Builders of control cabinets need a plug-in timer relay for dosing pumps, lubricators and flashing lamps. While it has mains, it must switch two changeover contacts on and off without end. The off time and the on time are set separately by hand at the front, against a scale. The operator must see whether supply is present and whether the outputs are on. A failed unit is pulled out and exchanged whole, without tools.

It plugs into the octal sockets already in these cabinets, or passes through a standard panel cut-out and takes its socket from behind. We expect to sell 20,000 a year.

The maker builds small electrical devices. It has toolmaking, stamping, turning, plastics moulding, plating, die casting, sheet metal, circuit board assembly and the usual component distributors within reach.

| Target | Limit |
|---|---|
| Front and panel | 48 x 48 mm bezel; body passes a 45 +0.6 mm square cut-out (IEC 61554) |
| Octal socket | eight pins 2.36 ±0.05 mm, 10 mm long, evenly on a 17.45 mm circle; post 8 mm, 14 to 15 mm long, keyed between pins 1 and 8 |
| Overall length, with controls and plug | 125 mm at most |
| Mass | 120 g at most |
| Supply | 230 V AC ±10 %, 50 and 60 Hz |
| Own consumption at 230 V | 1 W at most |
| Each time | from 1 s or less to 15 s or more; scale marks 1.5 s apart at most |
| Contacts | two changeovers, each behind a 10 A fuse at 230 V AC |
| Ambient | -10 to +60 °C |
| Handling | 80 N pull or push along the socket's axis, with a 70 N grip on the body |
| Protection | IP40; 2 kV from live parts to touchable surfaces; any plastics around live parts V-0 |

**Design reasoning**

**Two clocks and a relay behind a 45 mm hole**

The cut-out and the socket fix both ends, so my freedom lies in what goes between them. I make the body 44.2 mm square behind the bezel and let it taper to 43.2 mm at the rear. It then passes a 45 mm hole with 0.8 mm to spare, and the taper leads it in. Nothing may stand out from the sides, including whatever holds the box shut.

The front needs two controls. I take 16 mm potentiometers on 20 mm centres: 4 mm remains between their bodies, and 5.8 mm between the 14.2 mm skirts of the knobs. Two 3 mm lamps sit above the scales, green for supply and red for the relay. The knobs stand 18.6 mm off the dial, and a lamp below them would begin to vanish at about 19 degrees from above. Above the scales it is 19.3 mm from its knob's axis. Less the radii of lens and cap that leaves (19.3 - 1.5 - 4.4) / 18.6 = 0.72, so even from below it stays whole to about 35 degrees.

One lengthwise board with angled potentiometers would be the simplest layout. Even at the full 125 mm length it gives about 82 x 39.4 mm, or 3,230 mm², and the potentiometers take some 360 mm² of that. Two boards give more in a shorter box. A timer board of 36 x 38.6 mm stands behind the front wall, with the potentiometers on its front and the circuit on its back. A relay board 55 mm long, plus a 2 mm nose, lies lengthwise near the bottom. Together they have about 3,570 mm², and 34 mm of height stays free above the relay board. A four-pin angled header joins them.

**Twenty seconds from a small capacitor**

A single RC delay of 20 s with a 250 kilohm track needs roughly 70 µF. That means an electrolytic, whose leakage and tolerance would show on the scale. Instead, each potentiometer runs a fast oscillator with 47 nF, and a counter ends the period after 2,048 cycles, so the longest cycle is only about 10 ms. With 6.2 kilohm in series, the ratio is (250 + 6.2) / 6.2 = 41, which gives about 0.5 to 20.5 s. The track spans 225 degrees of a 300 degree travel, so one second takes 225 / 20 = 11.25 degrees. I put 20 ticks on it, one at each whole second from 1 to 20. With bare ticks the user would have to count, so every fifth is longer, and 1, 10 and 20 carry figures 2.4 mm high.

A trimmer sets the 20 s mark. The short end then follows the potentiometer's 20 % tolerance: 20 x 6.2 / 201 = 0.6 s at one extreme and 0.4 s at the other. I accept that.

**Everything inside is live**

A mains transformer would isolate the electronics, but a 1.5 VA block weighs some 70 g. The timer comes to about 95 g without one, so it would exceed 120 g. I use a capacitor supply: 4 x 50 Hz x 330 nF x 295 V = 19.5 mA, clamped at 30 V. A reservoir gives the coil its pull-in current. Once the timer is pulled from its socket, the 330 nF alone could still put some 300 V on the supply pins. A 1 megohm resistor across it drains it: 1 megohm x 330 nF = 0.33 s, which leaves under 20 V after a second.

The price is that the whole circuit sits at mains potential. The potentiometers therefore get insulating bushes and shafts, and the knobs are nylon. The sockets for their locating lugs are blind, with 1 mm of plastic left in front.

Each knob grips its flatted 4 mm shaft through a bought spring clip. A bare nylon bore would relax in time, and a grub screw would need a tool and a metal insert. Nut and washer hide under the skirt. A separate cap carries the pointer.

**Closing the box on eight wires**

Case and base are injection moulded; 20,000 a year carries the tools. The case is PC-ABS V0, because its walls must flex. The base is PBT with 30 % glass, V0, because it holds eight pins that are soldered in place, and PC-ABS would soften there.

Screws would need bosses in the corners, but only about 4 mm lies beneath the relay board. I use four hooks on the base that snap into windows in the case's sides. The hook stands only 1.7 mm beyond its root, so bending it by its own height would strain it by tens of percent. The case wall gives instead: it is 1.1 mm thick at the rear and slit from each window to the end. The base's rim is notched behind each hook, so the mould forms the hook's square back with a straight pull.

Each hook overlaps its window's edge by 0.78 mm, or about 0.6 mm with the base hard over to one side. It bears on 3.1 mm of width beside the slit. At 80 N each hook carries 20 N, and 20 / (3.1 x 0.58) is about 11 MPa. Bending in the ears beside the slit comes to about 11 MPa too. If only two hooks carry, both figures double to some 22 MPa, against about 50 MPa at which PC-ABS yields. The windows' corners are still sharp in the model, though, which can more than double the stress there, so they need a radius.

While the sides spread, top and bottom bow in, so the base's spigot stands 0.9 mm clear of them. Ramps then bring these walls back to a 0.2 mm gap. A hand that squeezes top and bottom meets those ramps before it can spread the sides off the hooks.

Solid pins with solder cups would have to be wired with the base held open, and the slack folded in afterwards. I make the pins from brass tube, 2.38 x 0.3 mm. The leads pass through, the base snaps on, and each lead is soldered at the tip from outside. The tube has 1.96 mm² of brass, so 10 A is 5.1 A/mm² even before the copper inside helps. The key reaches 2.5 mm beyond the pin tips, so a wrong angle is stopped before any pin enters.

**Finding the boards blind**

The relay board slides into ribs moulded in the case. Their draft widens the slot toward the rear, and they end 26.6 mm short of the board's tail, so the base carries two forks for that tail, with 4.4 mm mouths. A small rib in each fork is crushed by 0.15 mm and pushes the board's nose against the timer board, which rests on two ribs of the case.

The dial is a 1 mm PC-ABS moulding with sunk ticks and figures, glued in the bezel's well and clamped by the two nuts. Potentiometers, nuts, washers, clips, lamps, spacers, header and relay are bought.

Assembly starts with the boards, soldered together with potentiometers and lamps in a jig that copies the front wall's holes. They slide into the case. Dial, washers, nuts and the finished knobs follow. Both periods are trimmed against the dial through the open back; for this the circuit must run from an isolated DC supply under 30 V, fed in behind the capacitor, never from mains. The pins are set in the base, the leads threaded, the base snapped on, and the leads drawn through, soldered and cropped.

**Against the brief**

- Front and cut-out: met, 48 mm and 44.2 mm.
- Socket: met by the 2.38 mm pins, 10 mm long on 17.45 mm. The 7.9 mm post is 14 mm long, the least allowed, and must grow by a few tenths to cover moulding tolerance.
- Length: met, 109.2 mm from cap to post. Mass: met, about 95 g.
- Supply: to be tested. I estimate 17 mA for pull-in against the 16 mA a hot coil needs, which is a thin margin. At 207 V and with a capacitor 10 % low, the supply itself gives only 4 x 50 Hz x 297 nF x 263 V = 15.6 mA, so the reservoir must be sized to cover pull-in.
- Consumption: not yet met at 60 Hz, and to be tested. The clamp takes 19.5 mA x 30 V = 0.59 W, and resistors and diodes bring it to about 0.8 W at 50 Hz and 0.95 W at 60 Hz, 0.05 W of it in the discharge resistor. A capacitor 10 % above 330 nF would make that 0.9 x 1.1 + 0.05 = 1.04 W, a miss. It needs a capacitor of ±5 % or closer and less loss in the resistors, and the test must include one at the top of its tolerance.
- Times: met, 0.6 s or less to 20 s, with marks 1 s apart.
- Contacts: two changeovers are there. The temperature rise of relay and tracks at 10 A is to be tested. Their life isn't shown: 1 s on and 1 s off makes 43,200 operations a day, and such relays usually last some 100,000 at full load. The buyer must still say what loads and life he needs, and the relay be chosen to suit.
- Ambient: to be tested. At full load 2.25 W leaves through 0.014 m²; at 8 W/m²K that is 20 K on average. The case's guide beside the clamp diodes runs hotter and is the place to measure.
- Handling: the 80 N pull isn't shown until the windows' corners are rounded and the stress there is worked out; the push, which goes from the case's end into the base's rim at under 1 MPa, is met; the pull with a grip on the body is to be tested. The timer leaves its socket whole and without tools; the panel clamp, an accessory not in the model, must release by hand too.
- IP40: to be tested. There is no gasket, but tongues behind the windows leave gaps of about 0.4 mm, or 0.6 mm with the base hard over to one side.
- Insulation at 2 kV: to be tested on every unit. V-0 around live parts: case, base and dial are specified so, but each grade must be rated for its thinnest wall, 0.75 mm under the dial's ticks; for the bought potentiometers, lamps and relay it is still to be confirmed.

One weak spot remains at the front. From more than about 35 degrees below, the knobs begin to hide the lamps, so a timer high in a cabinet has to be read from further back.

design.py (build123d, millimetres) builds the pieces and their assembly, and ends with product, the parts list, where each made piece names the folder of its shop programs. Its other words: bodies: what moves as one, the first standing still; joins: how the copies of a body hold; joints: a tree, each at 0 in the pose drawn; holds_by: the pair that keeps a setting, or hand, or load; flexible: thin and springy; order: each copy with the way it comes from, and how far; show: about six seconds of the product at work; stands: false if it is held, hung or bolted down; mounted: what a wall, door or bench holds; set: formed after fitting; yearly: how many are made in a year; spec: the ratings, loads, sizes and flows of such a product; tools: tool points with their payload; harnesses: wires and cables with their ends, holds and runs, cut to length.

FILE: design.py
"""Plug-in repeat-cycle timer relay: 48 x 48 front, octal plug, 230 V AC, two changeover contacts."""

from math import cos, radians, sin

from build123d import *


# The pieces are built with Z along the timer, toward the plug, and Y up.
DRAFT = 0.5

# Case. The body passes the 45 mm panel cut-out of IEC 61554.
BEZEL, BEZEL_T, CORNER_R = 48, 4, 0.6
BODY_FRONT, BODY_REAR, CASE_L = 44.2, 43.2, 72.5
WELL, WELL_DEPTH = 44, 1.4
RECESS_FLOOR, RECESS_EDGE, RECESS_END = 42.4, 9.5, 28.8
GROOVE_W, GROOVE_DEPTH, GROOVE_START = 1.2, 0.3, 10
WINDOW_Y, WINDOW_H, WINDOW_L, EAR, SLIT = 11, 7.8, 3, 3.1, 2.2
MOUTH_W, MOUTH_H, MOUTH_R, FRONT_WALL = 41, 40.4, 1.2, 2.4
GUIDE_IN, GUIDE_T, GUIDE_SLOT, GUIDE_L = 18.5, 1.7, 1.6, 40
GUIDE_MOUTH, GUIDE_LEAD, REST_X, REST_T, LEAD_IN = 3.5, 4, 6.5, 1.2, 0.5
WALL_BACK = WELL_DEPTH + FRONT_WALL

# Dial and lamps
DIAL, DIAL_T = 43.6, 1
KNOB_X, KNOB_Y = 10, -3.7
LAMP_X, LAMP_Y, LAMP_HOLE, LAMP_WINDOW = 16.3, 14.6, 3.3, 3.8  # above the scales, where the knobs don't hide them from above
TICKS, TICK_STEP, TICK_ROOT, TICK_DEPTH = 20, 11.25, 6.5, 0.25  # one tick a second, from 1 to 20
MAJOR_R, MAJOR_W, MINOR_R, MINOR_W, FAN_IN, FAN_OUT = 11, 0.8, 9.6, 0.4, 9.6, 10.3
DIAL_GATE = (0, 8)
FIGURES = {"1": (-7.8, -5.8), "10": (-1.5, 13), "20": (7.8, -5.8)}  # seconds, and their place from the knob's axis
DIGIT_PITCH = 2
DIGITS = {"0": [(-0.5, -1), (0.5, -1), (0.5, 1), (-0.5, 1), (-0.5, -1)], "1": [(0, -1), (0, 1)],
          "2": [(-0.5, 1), (0.5, 1), (0.5, 0), (-0.5, 0), (-0.5, -1), (0.5, -1)]}
DIAL_FACE = WELL_DEPTH - DIAL_T
KNOBS = [(KNOB_X, KNOB_Y), (-KNOB_X, KNOB_Y)]  # off time, on time
LAMPS = [(LAMP_X, LAMP_Y), (-LAMP_X, LAMP_Y)]  # supply and relay

# Knob and cap
SKIRT_D, SKIRT_H, GRIP_D, TIP_D, KNOB_L, KNOB_GAP = 14.2, 4.4, 11.8, 10.2, 16.9, 0.7
CAP_D, CAP_T, POINTER_W, POINTER_L, POINTER_DEPTH = 8.8, 1, 0.6, 3.4, 0.25
NUT_ROOM_D, NUT_ROOM_H, CAP_SEAT_D, CAP_SEAT_FLAT, KNOB_WEB = 12.2, 3, 7.6, 3.3, 1.4
CLIP_SEAT_L, CAP_PLUG_L, CAP_WALL, CAP_TIGHT = 2.8, 4.2, 1.1, 0.15
HUB_D, HOLLOW_D, RIB_T = 6.8, 9, 1
KNOB_BACK = DIAL_FACE - KNOB_GAP

# Potentiometer: 16 mm, bush M7 x 0.75, flatted 4 mm shaft, locating lug
POT_D, POT_H, POT_LEG_Y, POT_PITCH, POT_TRAVEL = 16, 8, 10.5, 5, 300
POT_TRACK = TICKS * TICK_STEP  # the resistive track runs half a step past each end of the scale; from there to each stop the wiper runs on silver
BUSH_D, BUSH_L, BUSH_PITCH, BUSH_HOLE = 7, 6.5, 0.75, 7.4
LUG_Y, LUG_D, LUG_L = -6.6, 2.4, 1.2
SHAFT_D, SHAFT_FLAT, SHAFT_L = 4, 1, 15
CLIP_T, CLIP_L, CLIP_TIGHT, FINGER_W, FINGER_L, FINGER_SET = 0.4, 6, 0.08, 2.8, 4.5, 0.2  # the knob's spring clip
NUT_AF, NUT_T, WASHER_D, WASHER_T = 10, 2, 11, 0.4
SHAFT_END = SHAFT_L - WALL_BACK + KNOB_BACK  # depth in the knob

# Base
RIM_H, RIM_T, NOTCH = 4.5, 2.2, 8
BARB_W, BARB_OUT, BARB_L = 5.3, 21.25, 2.7
CATCH = -EAR - 0.1
PLATE_W, PLATE_H, PLATE_IN, PLATE_OUT = MOUTH_W - 0.4, MOUTH_H - 0.4, 1.5, 1
SPIGOT_H, PILOT_X, PILOT_W, BACKING_X = 38.6, 18.2, 2, 5
TONGUE_W, TONGUE_T, TONGUE_L = 9, 1.3, 6.4
BOSS_D, BOSS_WALL, BOSS_FLOOR, BARRIER_R, BARRIER_T = 26, 1.8, 3, 5.5, 1
FORK_X, FORK_W, FORK_T, FORK_L, FORK_SLOT, FORK_MOUTH, FORK_LEAD = 14, 1.6, 2.4, 5, 1.8, 4.4, 2
CRUSH_W, CRUSH_H = 0.8, 0.75  # the relay board flattens the crest by 0.15

# Octal plug (relay 8 pin): the pins count clockwise from the key, seen from behind.
PINS, PIN_D, PIN_L, PIN_CIRCLE = 8, 2.38, 10, 17.45  # 3/32 inch tube, within the standard's 2.36 +-0.05
POST_D, POST_L, POST_BORE, KEY_W, KEY_OUT = 7.9, 14, 4.6, 2.2, 5
PIN_WALL, COLLAR_D, COLLAR_T, FLARE_D, FLARE_T = 0.3, 3, 0.6, 3, 0.3
PIN_HOLE, COLLAR_HOLE, COLLAR_SEAT, POST_TIP_R = 2.45, 3.2, 1.2, 1.5
PIN_AT = [(-PIN_CIRCLE / 2 * sin(a), -PIN_CIRCLE / 2 * cos(a)) for a in (radians(360 / PINS * (k + 0.5)) for k in range(PINS))]
PLUG_FACE = CASE_L + RIM_H

# Boards
BOARD_T, BOARD_R, LEG_OUT = 1.6, 1, 1.2
TIMER_W, TIMER_H = 36, 38.6  # as high as the case allows, which leads the boards into their guides
RELAY_W, RELAY_L, RELAY_Y, TAIL_W, TAIL_L, NOSE_W, NOSE_L = 39.4, 55, -16, 36.4, 6, 15, 2
HEADER_PINS, PITCH, HEADER_ROW, HEADER_POST, HEADER_L = 4, 2.54, 2.2, 0.64, 7.5
POT_DRILL, LAMP_DRILL, HEADER_DRILL, LOAD_DRILL, SUPPLY_DRILL = 1.3, 0.9, 1, 1.8, 1.15
# Where the lead of each plug pin is soldered: 1 and 8 common, 4 and 5 closed, 3 and 6 open, 2 and 7 supply.
COIL_X, SUPPLY_X, LOAD_Y, SUPPLY_Y = 19, 51.5, 8.6, 10.5
CLOSED_X, COMMON_X, OPEN_X = COIL_X + 15, COIL_X + 20, COIL_X + 25  # the relay's pins
SUPPLY_PINS = (2, 7)
PADS = {1: (COMMON_X, -LOAD_Y), 2: (SUPPLY_X, -SUPPLY_Y), 3: (OPEN_X, -LOAD_Y), 4: (CLOSED_X, -LOAD_Y)}
PADS |= {PINS + 1 - n: (x, -y) for n, (x, y) in PADS.items()}
LAMP_L, SPACER_D, SPACER_L = 5.2, 4, 6.35
TIMER_Z = WALL_BACK + POT_H
LAMP_TIP = TIMER_Z - SPACER_L - LAMP_L
RELAY_Z = TIMER_Z + BOARD_T + NOSE_L
SLOT_Y = RELAY_Y + BOARD_T / 2
HEADER_Y = RELAY_Y + BOARD_T + PITCH / 2
HEADER_AT = [(k - (HEADER_PINS - 1) / 2) * PITCH for k in range(HEADER_PINS)]

UP = (Align.CENTER, Align.CENTER, Align.MIN)


def funnel(z, slot, mouth, length):
    """Section of the lead-in to a slot for the relay board, which opens at z; the slot lies toward z + length."""
    return Polygon((SLOT_Y - mouth / 2, z), (SLOT_Y + mouth / 2, z), (SLOT_Y + slot / 2, z + length), (SLOT_Y - slot / 2, z + length), align=None, mode=Mode.PRIVATE)


def make_guides():
    """The case's two pairs of ribs for the relay board, with a funnel at their mouth"""
    depth = MOUTH_W / 2 + 0.2 - GUIDE_IN
    with BuildPart(mode=Mode.PRIVATE) as guides:
        with BuildSketch(Plane.XY.offset(WALL_BACK)):
            with Locations((0, SLOT_Y)), GridLocations(2 * GUIDE_IN + depth, GUIDE_SLOT + GUIDE_T, 2, 2):
                Rectangle(depth, GUIDE_T)
        extrude(amount=GUIDE_L, taper=DRAFT)
        with BuildSketch(Plane.YZ):
            add(funnel(WALL_BACK + GUIDE_L, GUIDE_SLOT, GUIDE_MOUTH, -GUIDE_LEAD))
        extrude(amount=BEZEL / 2, both=True, mode=Mode.SUBTRACT)
    return guides.part


def make_case():
    with BuildPart() as case:
        with BuildSketch(Plane.XY.offset(BEZEL_T)):
            RectangleRounded(BEZEL, BEZEL, CORNER_R)
        extrude(amount=-BEZEL_T, taper=DRAFT)
        for z, size in ((BEZEL_T, BODY_FRONT), (CASE_L, BODY_REAR)):
            with BuildSketch(Plane.XY.offset(z)):
                RectangleRounded(size, size, CORNER_R)
        loft(ruled=True)
        # Well for the dial
        with BuildSketch():
            RectangleRounded(WELL, WELL, CORNER_R / 2)
        extrude(amount=WELL_DEPTH, mode=Mode.SUBTRACT)
        with Locations((*DIAL_GATE, WELL_DEPTH)):
            Cylinder(2.5, 0.6, align=UP, mode=Mode.SUBTRACT)  # clears the dial's gate
        # Recesses round two opposite corners
        with BuildSketch(Plane.XY.offset(BEZEL_T)):
            with PolarLocations(0, 2), Locations((RECESS_EDGE, RECESS_EDGE)):
                Rectangle(BEZEL, BEZEL, align=Align.MIN)
            RectangleRounded(RECESS_FLOOR, RECESS_FLOOR, CORNER_R, mode=Mode.SUBTRACT)
        extrude(amount=RECESS_END - BEZEL_T, mode=Mode.SUBTRACT)
        # Groove along the top, deepening toward the base
        with BuildSketch(Plane.YZ):
            Polygon((BODY_FRONT / 2, GROOVE_START), (BODY_FRONT / 2, CASE_L), (BODY_REAR / 2 - GROOVE_DEPTH, CASE_L), align=None)
        extrude(amount=GROOVE_W / 2, both=True, mode=Mode.SUBTRACT)
        # Room for the boards
        with BuildSketch(Plane.XY.offset(CASE_L)):
            RectangleRounded(MOUTH_W, MOUTH_H, MOUTH_R)
        extrude(amount=WALL_BACK - CASE_L, taper=DRAFT, mode=Mode.SUBTRACT)
        fillet(case.edges().filter_by_position(Axis.Z, WALL_BACK - 0.01, WALL_BACK + 0.01), 0.5)
        add(make_guides())
        # Rests for the timer board, in line with the relay board's nose
        with BuildSketch(Plane.XY.offset(WALL_BACK)):
            with Locations((0, -MOUTH_H / 2)), GridLocations(2 * REST_X, 0, 2, 1):
                Rectangle(REST_T, MOUTH_H / 2 + HEADER_Y, align=(Align.CENTER, Align.MIN))
        extrude(amount=POT_H, taper=DRAFT)
        # Windows for the hooks, slit to the end so that the wall gives
        with BuildSketch(Plane.YZ):
            with Locations((WINDOW_Y, CASE_L - EAR), (-WINDOW_Y, CASE_L - EAR)):
                Rectangle(WINDOW_H, WINDOW_L, align=(Align.CENTER, Align.MAX))
                Rectangle(SLIT, EAR, align=(Align.CENTER, Align.MIN))
        extrude(amount=BEZEL / 2, both=True, mode=Mode.SUBTRACT)
        with BuildSketch():
            with Locations(KNOBS):
                Circle(BUSH_HOLE / 2)
            with Locations(LAMPS):
                Circle(LAMP_HOLE / 2)
        extrude(amount=WALL_BACK, mode=Mode.SUBTRACT)
        # Sockets for the potentiometers' lugs, long toward the bush
        with BuildSketch(Plane.XY.offset(WALL_BACK)):
            with Locations([(x, y + LUG_Y) for x, y in KNOBS]):
                SlotCenterToCenter(LEAD_IN, LUG_D + 0.3, rotation=90)
        extrude(amount=-LUG_L - 0.2, mode=Mode.SUBTRACT)
        # Lead-ins that find the bushes, lugs and lamps
        wall = case.faces().filter_by(Plane.XY).filter_by_position(Axis.Z, WALL_BACK - 0.01, WALL_BACK + 0.01).sort_by(SortBy.AREA)[-1]
        chamfer([edge for hole in wall.inner_wires() for edge in hole.edges()], LEAD_IN)
    return case.part


def make_base():
    """Z = 0 is the seat on the case."""
    with BuildPart() as base:
        # Rim, notched behind each hook
        with BuildSketch():
            RectangleRounded(BODY_REAR, BODY_REAR, CORNER_R)
            Rectangle(BODY_REAR - 2 * RIM_T, BODY_REAR - 2 * RIM_T, mode=Mode.SUBTRACT)
            with GridLocations(0, 2 * WINDOW_Y, 1, 2):
                Rectangle(BEZEL, NOTCH, mode=Mode.SUBTRACT)
        extrude(amount=RIM_H, taper=DRAFT)
        with BuildSketch():
            RectangleRounded(PLATE_W, PLATE_H, MOUTH_R)
        extrude(amount=PLATE_OUT)
        # The case's top and bottom bow in by 0.6 while the hooks spread its sides. The spigot's corner ramps centre it; the middle ones
        # lead these walls out again and back them, so that a grip on them can't spread the sides off the hooks
        with BuildSketch():
            RectangleRounded(PLATE_W, SPIGOT_H, MOUTH_R)
        extrude(amount=-PLATE_IN)
        with BuildSketch(*[Plane.YZ.offset(x) for x in (-PILOT_X, -BACKING_X, BACKING_X, PILOT_X)]):
            Polygon((0, 0), (0, -PLATE_IN), (SPIGOT_H / 2, -PLATE_IN), (PLATE_H / 2, -LEAD_IN), (PLATE_H / 2, 0), align=None)
            mirror(about=Plane.YZ)
        extrude(amount=PILOT_W / 2, both=True)
        # Tongues close the windows from inside and carry the hooks
        with BuildSketch(Plane.XY.offset(-PLATE_IN)):
            with GridLocations(PLATE_W - 0.4 - TONGUE_T, 2 * WINDOW_Y, 2, 2):
                Rectangle(TONGUE_T, TONGUE_W)
        extrude(amount=PLATE_IN - TONGUE_L, taper=DRAFT)
        stem = PLATE_W / 2
        with BuildSketch(Plane.XZ.offset(WINDOW_Y), Plane.XZ.offset(-WINDOW_Y)):
            Polygon((stem - 1, -PLATE_IN), (stem - 1, CATCH - BARB_L), (stem - 0.2, CATCH - BARB_L), (BARB_OUT, CATCH - 0.5),
                    (BARB_OUT, CATCH), (stem + 0.05, CATCH), (stem, -PLATE_IN), align=None)
            mirror(about=Plane.YZ)
        extrude(amount=BARB_W / 2, both=True)
        # Forks find the tail of the relay board, and a crush rib in each pushes it against the timer board
        with BuildSketch(Plane.XY.offset(-PLATE_IN)):
            with Locations((0, SLOT_Y)), GridLocations(2 * FORK_X, FORK_SLOT + FORK_T, 2, 2):
                Rectangle(FORK_W, FORK_T)
        extrude(amount=-FORK_L, taper=DRAFT)
        with BuildSketch(Plane.YZ):
            add(funnel(-PLATE_IN - FORK_L, FORK_SLOT, FORK_MOUTH, FORK_LEAD))
        extrude(amount=FORK_X + FORK_W, both=True, mode=Mode.SUBTRACT)
        with BuildSketch(Plane.XZ.offset(-SLOT_Y)):
            with Locations((0, -PLATE_IN)), GridLocations(2 * FORK_X, 0, 2, 1):
                Polygon((-CRUSH_W / 2, 0), (0, -CRUSH_H), (CRUSH_W / 2, 0), align=None)
        extrude(amount=FORK_SLOT, both=True)
        # Hollow boss and keyed post of the octal plug
        with BuildSketch(Plane.XY.offset(PLATE_OUT)):
            Circle(BOSS_D / 2)
        extrude(amount=RIM_H - PLATE_OUT, taper=2 * DRAFT)
        fillet(base.edges(Select.LAST).filter_by(GeomType.CIRCLE), 0.8)
        with BuildSketch(Plane.XY.offset(RIM_H)):
            Circle(POST_D / 2)
        extrude(amount=POST_L, taper=DRAFT)
        fillet(base.edges().sort_by(Axis.Z)[-1], POST_TIP_R)
        with BuildSketch(Plane.XY.offset(RIM_H)):
            Rectangle(KEY_W, KEY_OUT, align=(Align.CENTER, Align.MAX))
        extrude(amount=POST_L - POST_TIP_R, taper=DRAFT)
        with BuildSketch(Plane.XY.offset(-PLATE_IN)):
            Circle(BOSS_D / 2 - BOSS_WALL)
        extrude(amount=PLATE_IN + RIM_H - BOSS_FLOOR, taper=2 * DRAFT, mode=Mode.SUBTRACT)
        # Barriers between the pins
        with BuildSketch(Plane.XY.offset(RIM_H - BOSS_FLOOR)):
            with PolarLocations(BARRIER_R, PINS):
                Rectangle((BOSS_D - BOSS_WALL) / 2 - BARRIER_R, BARRIER_T, align=(Align.MIN, Align.CENTER))
        extrude(amount=BOSS_FLOOR - RIM_H - PLATE_IN, taper=DRAFT)
        with BuildSketch(Plane.XY.offset(RIM_H - BOSS_FLOOR)):
            Circle(POST_BORE / 2)
        extrude(amount=BOSS_FLOOR + POST_L - BOSS_WALL, taper=DRAFT, mode=Mode.SUBTRACT)
        with Locations([(x, y, RIM_H) for x, y in PIN_AT]):
            CounterBoreHole(PIN_HOLE / 2, COLLAR_HOLE / 2, COLLAR_SEAT, BOSS_FLOOR)
    return base.part


def make_pin():
    """A tube: its lead passes through and is soldered at the tip. Z = 0 is the plug's face; the tail is flared over the inside of the base."""
    with BuildPart() as pin:
        with Locations((0, 0, -BOSS_FLOOR)):
            Cylinder(PIN_D / 2, BOSS_FLOOR + PIN_L, align=UP)
        chamfer(pin.edges().sort_by(Axis.Z)[-1], 0.2, 0.6, reference=pin.faces().sort_by(Axis.Z)[-1])
        with Locations((0, 0, -COLLAR_SEAT)):
            Cylinder(COLLAR_D / 2, COLLAR_T, align=UP)
        with Locations((0, 0, -BOSS_FLOOR - FLARE_T)):
            Cylinder(FLARE_D / 2, FLARE_T, align=UP)
        Hole(PIN_D / 2 - PIN_WALL)
    return pin.part


def ticks(x):
    """Direction, outer radius and width of each tick round the knob at x; they stop short of the other scale and of the bezel."""
    for k in range(TICKS):
        angle = 90 + (k - (TICKS - 1) / 2) * TICK_STEP  # anticlockwise, from 20 s down to 1 s
        reach, width = (MINOR_R, MINOR_W) if k % 5 else (MAJOR_R, MAJOR_W)
        inward = -cos(radians(angle)) * x / KNOB_X
        room = FAN_IN if inward > 0 else FAN_OUT
        yield angle, reach if reach * abs(inward) < room else room / abs(inward), width


def strokes():
    """Centre, from the knob's axis, and size of each straight stroke of the figures"""
    for text, (x, y) in FIGURES.items():
        for k, digit in enumerate(text):
            column = x + (k - (len(text) - 1) / 2) * DIGIT_PITCH
            for (a, b), (c, d) in zip(DIGITS[digit], DIGITS[digit][1:]):
                yield (column + (a + c) / 2, y + (b + d) / 2), (abs(c - a) + MINOR_W, abs(d - b) + MINOR_W)


def make_dial():
    """The face looks up."""
    with BuildPart() as dial:
        with BuildSketch():
            RectangleRounded(DIAL, DIAL, CORNER_R)
            with Locations(KNOBS):
                Circle(BUSH_HOLE / 2, mode=Mode.SUBTRACT)
            with Locations(LAMPS):
                Circle(LAMP_WINDOW / 2, mode=Mode.SUBTRACT)
        extrude(amount=DIAL_T)
        with BuildSketch(Plane.XY.offset(DIAL_T)):
            for x, y in KNOBS:
                for angle, reach, width in ticks(x):
                    with Locations((x, y)), PolarLocations(TICK_ROOT, 1, angle):
                        Rectangle(reach - TICK_ROOT, width, align=(Align.MIN, Align.CENTER))
                for (u, v), size in strokes():
                    with Locations((x + u, y + v)):
                        Rectangle(*size)
        extrude(amount=-TICK_DEPTH, mode=Mode.SUBTRACT)
    return dial.part


def flatted(d, flat):
    """A circle with a flat that lies opposite the pointer."""
    with BuildSketch(mode=Mode.PRIVATE) as section:
        Circle(d / 2)
        with Locations((0, -flat)):
            Rectangle(d, d, align=(Align.CENTER, Align.MAX), mode=Mode.SUBTRACT)
    return section.sketch


def make_knob():
    """Stands on its skirt."""
    with BuildPart() as knob:
        with BuildSketch():
            Circle(SKIRT_D / 2)
        extrude(amount=SKIRT_H, taper=2 * DRAFT)
        with Locations((0, 0, SKIRT_H)):
            Cone(GRIP_D / 2, TIP_D / 2, KNOB_L - SKIRT_H, align=UP)
        rings = knob.edges().filter_by(GeomType.CIRCLE).group_by(Axis.Z)
        fillet(rings[1] + rings[2], 0.35)
        with BuildSketch():
            Circle(NUT_ROOM_D / 2)
        extrude(amount=NUT_ROOM_H, taper=2 * DRAFT, mode=Mode.SUBTRACT)
        fillet(knob.edges(Select.LAST).sort_by(Axis.Z)[-1], 0.6)
        # Seat for the spring clip; the shaft bottoms on the web
        with BuildSketch(Plane.XY.offset(SHAFT_END - CLIP_SEAT_L)) as seat:
            add(flatted(SHAFT_D + 2 * CLIP_T - CLIP_TIGHT, SHAFT_FLAT + CLIP_T - CLIP_TIGHT / 2))
        extrude(amount=CLIP_SEAT_L, mode=Mode.SUBTRACT)
        extrude(seat.sketch, amount=CLIP_SEAT_L - SHAFT_END, taper=-2 * DRAFT, mode=Mode.SUBTRACT)
        # Hollows round the hub, between four ribs
        with BuildSketch(Plane.XY.offset(NUT_ROOM_H)):
            Circle(HOLLOW_D / 2)
            Circle(HUB_D / 2, mode=Mode.SUBTRACT)
            with PolarLocations(0, 2, 45, 180):
                Rectangle(HOLLOW_D, RIB_T, mode=Mode.SUBTRACT)
        extrude(amount=SHAFT_END - NUT_ROOM_H, taper=DRAFT, mode=Mode.SUBTRACT)
        # Plain seat for the cap
        with BuildSketch(Plane.XY.offset(KNOB_L)):
            add(flatted(CAP_SEAT_D, CAP_SEAT_FLAT))
        extrude(amount=SHAFT_END + KNOB_WEB - KNOB_L, mode=Mode.SUBTRACT)
    return knob.part


def make_cap():
    """Z = 0 is the seat on the knob; the pointer lies along +Y."""
    with BuildPart() as cap:
        Cylinder(CAP_D / 2, CAP_T, align=UP)
        fillet(cap.edges().sort_by(Axis.Z)[-1], 0.3)
        with BuildSketch():
            add(flatted(CAP_SEAT_D + CAP_TIGHT, CAP_SEAT_FLAT + CAP_TIGHT / 2))
        extrude(amount=-CAP_PLUG_L)
        chamfer(cap.faces().sort_by(Axis.Z)[0].edges(), 0.3)
        with BuildSketch():
            add(flatted(CAP_SEAT_D - 2 * CAP_WALL, CAP_SEAT_FLAT - CAP_WALL))
        extrude(amount=-CAP_PLUG_L, taper=-DRAFT, mode=Mode.SUBTRACT)
        with Locations((0, CAP_D / 2, CAP_T)):
            Box(POINTER_W, POINTER_L, POINTER_DEPTH, align=(Align.CENTER, Align.MAX, Align.MAX), mode=Mode.SUBTRACT)
    return cap.part


def make_timer_board():
    """Its parts face the plug; potentiometers and lamps stand on its underside."""
    with BuildPart() as board:
        with BuildSketch():
            RectangleRounded(TIMER_W, TIMER_H, BOARD_R)
            with Locations([(x, y + POT_LEG_Y) for x, y in KNOBS]), GridLocations(POT_PITCH, 0, 3, 1):
                Circle(POT_DRILL / 2, mode=Mode.SUBTRACT)
            with Locations(LAMPS), GridLocations(0, PITCH, 1, 2):
                Circle(LAMP_DRILL / 2, mode=Mode.SUBTRACT)
            with Locations([(x, HEADER_Y) for x in HEADER_AT]):
                Circle(HEADER_DRILL / 2, mode=Mode.SUBTRACT)
        extrude(amount=BOARD_T)
    return board.part


def make_relay_board():
    """Lies flat, X from its front edge toward the plug. The nose butts on the timer board; the tail passes between the base's tongues."""
    with BuildPart() as board:
        with BuildSketch() as outline:
            Rectangle(RELAY_L - TAIL_L, RELAY_W, align=(Align.MIN, Align.CENTER))
            Rectangle(RELAY_L, TAIL_W, align=(Align.MIN, Align.CENTER))
            Rectangle(NOSE_L, NOSE_W, align=(Align.MAX, Align.CENTER))
            fillet(outline.vertices(), 0.6)
            with Locations([(HEADER_ROW, y) for y in HEADER_AT]):
                Circle(HEADER_DRILL / 2, mode=Mode.SUBTRACT)
            for n, at in PADS.items():
                with Locations(at):
                    Circle((SUPPLY_DRILL if n in SUPPLY_PINS else LOAD_DRILL) / 2, mode=Mode.SUBTRACT)
        extrude(amount=BOARD_T)
    return board.part


def make_header_pin():
    """One angled pin of the 2.54 header; the origin is where it enters the top of the relay board."""
    with BuildPart() as pin:
        with Locations((HEADER_POST / 2, 0, (PITCH + HEADER_POST) / 2)):
            Box(HEADER_POST, HEADER_POST, (PITCH + HEADER_POST) / 2 + BOARD_T + LEG_OUT, align=(Align.MAX, Align.CENTER, Align.MAX))
            Box(HEADER_L, HEADER_POST, HEADER_POST, align=(Align.MAX, Align.CENTER, Align.MAX))
    return pin.part


def make_header():
    """The header's plastic strip, which spaces the two boards."""
    with BuildPart() as header:
        with BuildSketch(Plane.YZ):
            Rectangle(HEADER_PINS * PITCH, PITCH)
            with GridLocations(PITCH, 0, HEADER_PINS, 1):
                Rectangle(HEADER_POST, HEADER_POST, mode=Mode.SUBTRACT)
        extrude(amount=PITCH)
    return header.part


def make_potentiometer():
    """Z = 0 bears on the back of the front wall."""
    with BuildPart() as pot:
        Cylinder(POT_D / 2, POT_H, align=UP)
        with Locations((0, 0, 1.5)):
            Box(2 * POT_PITCH + 3, POT_LEG_Y + 1, 2, align=(Align.CENTER, Align.MIN, Align.MIN))
            with Locations((0, POT_LEG_Y)), GridLocations(POT_PITCH, 0, 3, 1):
                Cylinder(0.5, POT_H - 1.5 + BOARD_T + LEG_OUT, align=UP)
        with Locations((0, LUG_Y, -LUG_L)):
            Cylinder(LUG_D / 2, LUG_L, align=UP)
        with Locations((0, 0, -BUSH_L)):
            Cylinder(BUSH_D / 2, BUSH_L, align=UP)
            Cylinder(SHAFT_D / 2 + 0.03, BUSH_L + POT_H / 2, align=UP, mode=Mode.SUBTRACT)
    return pot.part


def make_shaft():
    """Points up from the potentiometer's seat."""
    with BuildPart() as shaft:
        with Locations((0, 0, -POT_H / 2)):
            Cylinder(SHAFT_D / 2, POT_H / 2 + BUSH_L + 0.1, align=UP)
        with BuildSketch(Plane.XY.offset(BUSH_L + 0.1)):
            add(flatted(SHAFT_D, SHAFT_FLAT))
        extrude(amount=SHAFT_L - BUSH_L - 0.1)
        chamfer(shaft.faces().sort_by(Axis.Z)[-1].edges(), 0.4)
    return shaft.part


def make_clip():
    """D-shaped spring sleeve. A finger cut from its flat is set into the shaft; the barbs that bite the knob are left off"""
    root, tip = CLIP_L - FINGER_L - 0.5, CLIP_L - 0.5
    with BuildPart() as clip:
        with BuildSketch():
            add(flatted(SHAFT_D + 2 * CLIP_T, SHAFT_FLAT + CLIP_T))
            add(flatted(SHAFT_D, SHAFT_FLAT), mode=Mode.SUBTRACT)
        extrude(amount=CLIP_L)
        with Locations((0, -SHAFT_FLAT, root)):
            Box(FINGER_W + 0.2, 4 * CLIP_T, FINGER_L + 0.1, align=UP, mode=Mode.SUBTRACT)
        with BuildSketch(Plane.YZ), Locations((-SHAFT_FLAT, 0)):
            Polygon((0, root), (FINGER_SET, tip), (FINGER_SET - CLIP_T, tip), (-CLIP_T, root), align=None)
        extrude(amount=FINGER_W / 2, both=True)
    return clip.part


def make_nut():
    with BuildPart() as nut:
        with BuildSketch():
            RegularPolygon(NUT_AF / 2, 6, major_radius=False)
            Circle(BUSH_D / 2, mode=Mode.SUBTRACT)
        extrude(amount=NUT_T)
    return nut.part


def make_washer():
    """Lock washer; its inner teeth are left off"""
    with BuildPart() as washer:
        Cylinder(WASHER_D / 2, WASHER_T, align=UP)
        Hole(BUSH_D / 2 + 0.1)
    return washer.part


def make_lamp():
    """3 mm LED on long leads; Z = 0 is the tip of its lens."""
    with BuildPart() as lamp:
        Cylinder(1.5, LAMP_L, align=UP)
        fillet(lamp.edges().sort_by(Axis.Z)[0], 1.45)
        with Locations((0, 0, LAMP_L - 1)):
            Cylinder(1.9, 1, align=UP)
        with Locations((0, 0, LAMP_L)), GridLocations(0, PITCH, 1, 2):
            Box(0.5, 0.5, TIMER_Z + BOARD_T + LEG_OUT - LAMP_TIP - LAMP_L, align=UP)
    return lamp.part


def make_spacer():
    """Sets a lamp's height and keeps it upright."""
    with BuildPart() as spacer:
        Cylinder(SPACER_D / 2, SPACER_L, align=UP)
        with GridLocations(0, PITCH, 1, 2):
            Hole(LAMP_DRILL / 2)
    return spacer.part


def rearward(x=0, y=0, z=0):
    """The place of a piece whose Z points to the plug."""
    return Pos(0, 0, BEZEL / 2) * Plane.YZ.location * Pos(x, y, z)


def forward(x=0, y=0, z=0, turn=0):
    """The place of a piece whose Z points to the user, turned anticlockwise."""
    return rearward(x, y, z) * Rot(0, 180, 0) * Rot(0, 0, turn)


RELAY_BOARD = Pos(RELAY_Z, 0, BEZEL / 2 + RELAY_Y)
SET_AT = POT_TRAVEL / 2

if __name__ == "__main__":
    pin, pot, shaft, knob, cap = make_pin(), make_potentiometer(), make_shaft(), make_knob(), make_cap()
    clip, nut, washer, lamp, spacer, header_pin = make_clip(), make_nut(), make_washer(), make_lamp(), make_spacer(), make_header_pin()
    assembly = Compound(children=[
        rearward() * make_case(),  # Case-1
        rearward(z=CASE_L) * make_base(),  # Base-1
        *[rearward(x, y, PLUG_FACE) * pin for x, y in PIN_AT],  # Plug pin
        forward(z=WELL_DEPTH) * make_dial(),  # Dial-1
        *[forward(x, y, KNOB_BACK, SET_AT) * knob for x, y in KNOBS],  # Knob
        *[forward(x, y, KNOB_BACK - KNOB_L, SET_AT) * cap for x, y in KNOBS],  # Knob cap
        *[forward(x, y, KNOB_BACK - SHAFT_END + CLIP_L, SET_AT) * clip for x, y in KNOBS],  # Knob clip
        rearward(z=TIMER_Z) * make_timer_board(),  # Timer board-1
        RELAY_BOARD * make_relay_board(),  # Relay board-1
        Pos(TIMER_Z + BOARD_T, 0, BEZEL / 2 + HEADER_Y) * make_header(),  # Header strip-1
        *[RELAY_BOARD * Pos(HEADER_ROW, y, BOARD_T) * header_pin for y in HEADER_AT],  # Header pin
        *[rearward(x, y, WALL_BACK) * pot for x, y in KNOBS],  # Potentiometer
        *[forward(x, y, WALL_BACK, SET_AT) * shaft for x, y in KNOBS],  # Potentiometer shaft
        *[forward(x, y, DIAL_FACE) * washer for x, y in KNOBS],  # Bush washer
        *[forward(x, y, DIAL_FACE - WASHER_T) * nut for x, y in KNOBS],  # Bush nut
        rearward(*LAMPS[0], LAMP_TIP) * lamp,  # Supply LED-1
        rearward(*LAMPS[1], LAMP_TIP) * lamp,  # Relay LED-1
        *[rearward(x, y, TIMER_Z - SPACER_L) * spacer for x, y in LAMPS],  # LED spacer
    ])

POT = f"potentiometer 16 mm 250k linear 0.2 W, 105 C, travel {POT_TRAVEL} degrees, electrical angle {POT_TRACK:.0f}, insulating M7 bush and 4 mm flatted shaft, locating lug"
HEADER = "angled pin header 1 x 4, 2.54 pitch, 3 A"
BEIGE = "#cdc8b6 plastic"
SETTINGS = {"off time": 1, "on time": 2}
pins = [f"Plug pin-{n + 1}" for n in range(PINS)]
header_pins = [f"Header pin-{n + 1}" for n in range(HEADER_PINS)]
# By plug pin: net, length from the board to the pin, wire and amps
LEADS = {1: ("COM1", 28, "AWG16 PTFE black", 10), 2: ("N", 18, "AWG22 PTFE blue", 0.03), 3: ("NO1", 30, "AWG16 PTFE red", 10), 4: ("NC1", 46, "AWG16 PTFE white", 10),
         8: ("COM2", 28, "AWG16 PTFE black", 10), 7: ("L", 18, "AWG22 PTFE brown", 0.03), 6: ("NO2", 30, "AWG16 PTFE red", 10), 5: ("NC2", 46, "AWG16 PTFE white", 10)}


def lead(n):
    """The lead from the relay board to plug pin n: it rises from its pad, runs back beside the relay and through the pin, and is soldered at the tip.
    Its insulation ends at the pin's flare; the bare tail is 30 longer for threading, and is cropped"""
    net, length, *wire = LEADS[n]
    pad = (RELAY_BOARD * Pos(*PADS[n], BOARD_T)).position
    root, tip = (rearward(*PIN_AT[n - 1], PLUG_FACE + z).position for z in (-2, PIN_L - 0.5))
    past_relay = [] if n in SUPPLY_PINS else [[RELAY_Z + OPEN_X + 2, pad.Y, root.Z]]
    return {"name": f"Lead {n}", "after": "@plug",
            "ends": {"pad": {"board": "Relay board-1", "ref": f"J{n}", "out": [0, 0, 1], "after": "Relay board-1"},
                     "tip": {"on": f"Plug pin-{n}", "by": "solder", "at": tip, "out": [-1, 0, 0]}},
            "holds": {"tube": {"by": f"Plug pin-{n}", "at": root, "along": [1, 0, 0]}},
            "runs": [["pad", length, *past_relay, "tube", PIN_L + 0.5, "tip"]],
            "wires": [[net, "pad.1", "tip.1", *wire]]}


product = {
    "name": "Plug-in dual timer relay",
    "yearly": 20000,
    "pieces": {
        "Case": {"folder": "case", "material": "PC-ABS V0", "finish": BEIGE},
        "Base": {"folder": "base", "material": "PBT-GF30 V0", "finish": BEIGE},
        "Plug pin": {"folder": "pin", "material": "brass C260", "finish": "nickel", "set": True},
        "Dial": {"folder": "dial", "material": "PC-ABS V0", "finish": "#e8ecf8 plastic"},
        "Knob": {"folder": "knob", "material": "PA6", "finish": "#2e2f35 plastic"},
        "Knob cap": {"folder": "cap", "material": "PA6", "finish": "#4a4c57 plastic"},
        "Knob clip": {"bought": "barbed D-spring clip for a knob on a 4 mm flatted shaft", "material": "spring steel", "finish": "blackened steel", "grams": 0.25, "flexible": True},
        "Timer board": {"folder": "timer_board", "material": "FR4", "finish": "green plastic"},
        "Relay board": {"folder": "relay_board", "material": "FR4", "finish": "green plastic"},
        "Header strip": {"bought": HEADER, "material": "PBT-GF30 V0", "finish": "black plastic", "grams": 0.1},
        "Header pin": {"bought": HEADER, "material": "brass", "finish": "brass", "grams": 0.04},
        "Potentiometer": {"bought": POT, "material": "PA6-GF30", "finish": "#24468c plastic", "grams": 4,
                          "threads": [{"male": True, "d": BUSH_D, "pitch": BUSH_PITCH, "from": [0, 0, 0], "to": [0, 0, -BUSH_L]}]},
        "Potentiometer shaft": {"bought": POT, "material": "PA6-GF30", "finish": "black plastic", "grams": 0.6},
        "Bush washer": {"bought": "potentiometer lock washer, inner teeth, 7.2 x 11 x 0.4", "material": "steel", "finish": "zinc steel", "grams": 0.2},
        "Bush nut": {"bought": "potentiometer nut M7 x 0.75, 10 across flats", "material": "steel", "finish": "zinc steel", "grams": 0.7,
                     "threads": [{"male": False, "d": BUSH_D, "pitch": BUSH_PITCH, "from": [0, 0, 0], "to": [0, 0, NUT_T]}]},
        "Supply LED": {"bought": "LED 3 mm green 2 V 20 mA, high efficiency, 100 C", "material": "epoxy", "finish": "#2c9a48 plastic", "grams": 0.1},
        "Relay LED": {"bought": "LED 3 mm red 2 V 30 mA, high efficiency, 100 C", "material": "epoxy", "finish": "#a0202e plastic", "grams": 0.1},
        "LED spacer": {"bought": "LED spacer 4 x 6.35, two holes", "material": "PA6 V0", "finish": "black plastic", "grams": 0.08},
    },
    "bodies": {"frame": ["Case-1"], **{f"{name} knob": [f"Knob-{n}", f"Knob cap-{n}", f"Knob clip-{n}", f"Potentiometer shaft-{n}"] for name, n in SETTINGS.items()}},
    "joins": [
        ["Base-1", "Case-1", "snap"],
        ["Dial-1", "Case-1", "glue"],
        *[[p, "Base-1", "stake"] for p in pins],
        *[[part, "Timer board-1", "solder"] for part in ("Potentiometer-1", "Potentiometer-2", "Supply LED-1", "Relay LED-1")],
        *[[p, board, "solder"] for p in header_pins for board in ("Timer board-1", "Relay board-1")],
        *[[f"Knob-{n}", f"{other}-{n}", "press"] for n in SETTINGS.values() for other in ("Knob clip", "Knob cap")],
        *[[f"Knob clip-{n}", f"Potentiometer shaft-{n}", "clamp"] for n in SETTINGS.values()],
    ],
    "joints": [{"name": name, "type": "hinge", "on": "frame", "moves": f"{name} knob", "at": rearward(*KNOBS[n - 1], WALL_BACK).position, "axis": [1, 0, 0],
                "range": [0, POT_TRAVEL], "holds_by": [f"Potentiometer shaft-{n}", f"Potentiometer-{n}"]} for name, n in SETTINGS.items()],
    "order": [
        {"put": ["Case-1"]},
        # Potentiometers and lamps are soldered in a jig with the front wall's holes.
        {"group": "boards", "steps": [
            {"put": ["Timer board-1"]},
            {"put": ["Potentiometer-1", "Potentiometer shaft-1"], "from": [-1, 0, 0], "travel": 10},
            {"put": ["Potentiometer-2", "Potentiometer shaft-2"], "from": [-1, 0, 0], "travel": 10},
            {"put": ["LED spacer-1", "LED spacer-2"], "from": [-1, 0, 0], "travel": 20},
            {"put": ["Supply LED-1", "Relay LED-1"], "from": [-1, 0, 0], "travel": 20},
            {"put": ["Header strip-1", *header_pins], "from": [1, 0, 0], "travel": 10},
            {"put": ["Relay board-1"], "from": [0, 0, -1], "travel": 35},
        ]},
        {"put": ["@boards"], "from": [1, 0, 0], "travel": 90},
        {"put": ["Dial-1"], "from": [-1, 0, 0], "travel": 20},
        *[{"put": [f"{piece}-1", f"{piece}-2"], "from": [-1, 0, 0], "travel": 20} for piece in ("Bush washer", "Bush nut")],
        *[step for n in SETTINGS.values() for step in (
            {"group": f"knob {n}", "steps": [
                {"put": [f"Knob-{n}"]},
                {"put": [f"Knob clip-{n}"], "from": [1, 0, 0], "travel": 15},
                {"put": [f"Knob cap-{n}"], "from": [-1, 0, 0], "travel": 10},
            ]},
            {"put": [f"@knob {n}"], "from": [-1, 0, 0], "travel": 20})],
        # Both trimmers are now set against the dial, through the open back. Then the leads' tails are drawn through the pins and soldered at the tips.
        {"group": "plug", "steps": [{"put": ["Base-1"]}, {"put": pins, "from": [1, 0, 0], "travel": 20}]},
        {"put": ["@plug"], "from": [1, 0, 0], "travel": 15},
    ],
    "harnesses": [lead(n) for n in PADS],
    "show": [
        {"move": {"off time": 190}, "seconds": 1.3},
        {"move": {"on time": 110}, "seconds": 1},
        {"light": True, "seconds": 1},
        {"light": False, "seconds": 1.5},
        {"light": True, "seconds": 1},
    ],
    "stands": False,
    "mounted": pins,  # in an octal socket; socket and panel clamps are accessories
    "spec": {"mates": [["Base-1", "relay 8 pin"], ["Case-1", "meter 48"]],
             "swap": {"pull": [-1, 0, 0], "grip": "Case-1", "live": False, "tools": False},
             "volts": 230, "amps": 10, "hz": 50, "ka": 1, "bil_kv": 2.5, "watts": 0.8, "watts_lost": 2.25, "cooling": "AN", "ip": 40,
             "ambient": 60, "celsius": [-10, 60], "size": [109, BEZEL, BEZEL], "grams": 95,
             "loads": [{"on": "Case-1", "newtons": 80, "way": [way, 0, 0]} for way in (-1, 1)]},  # pulled from the socket and pushed into it
}
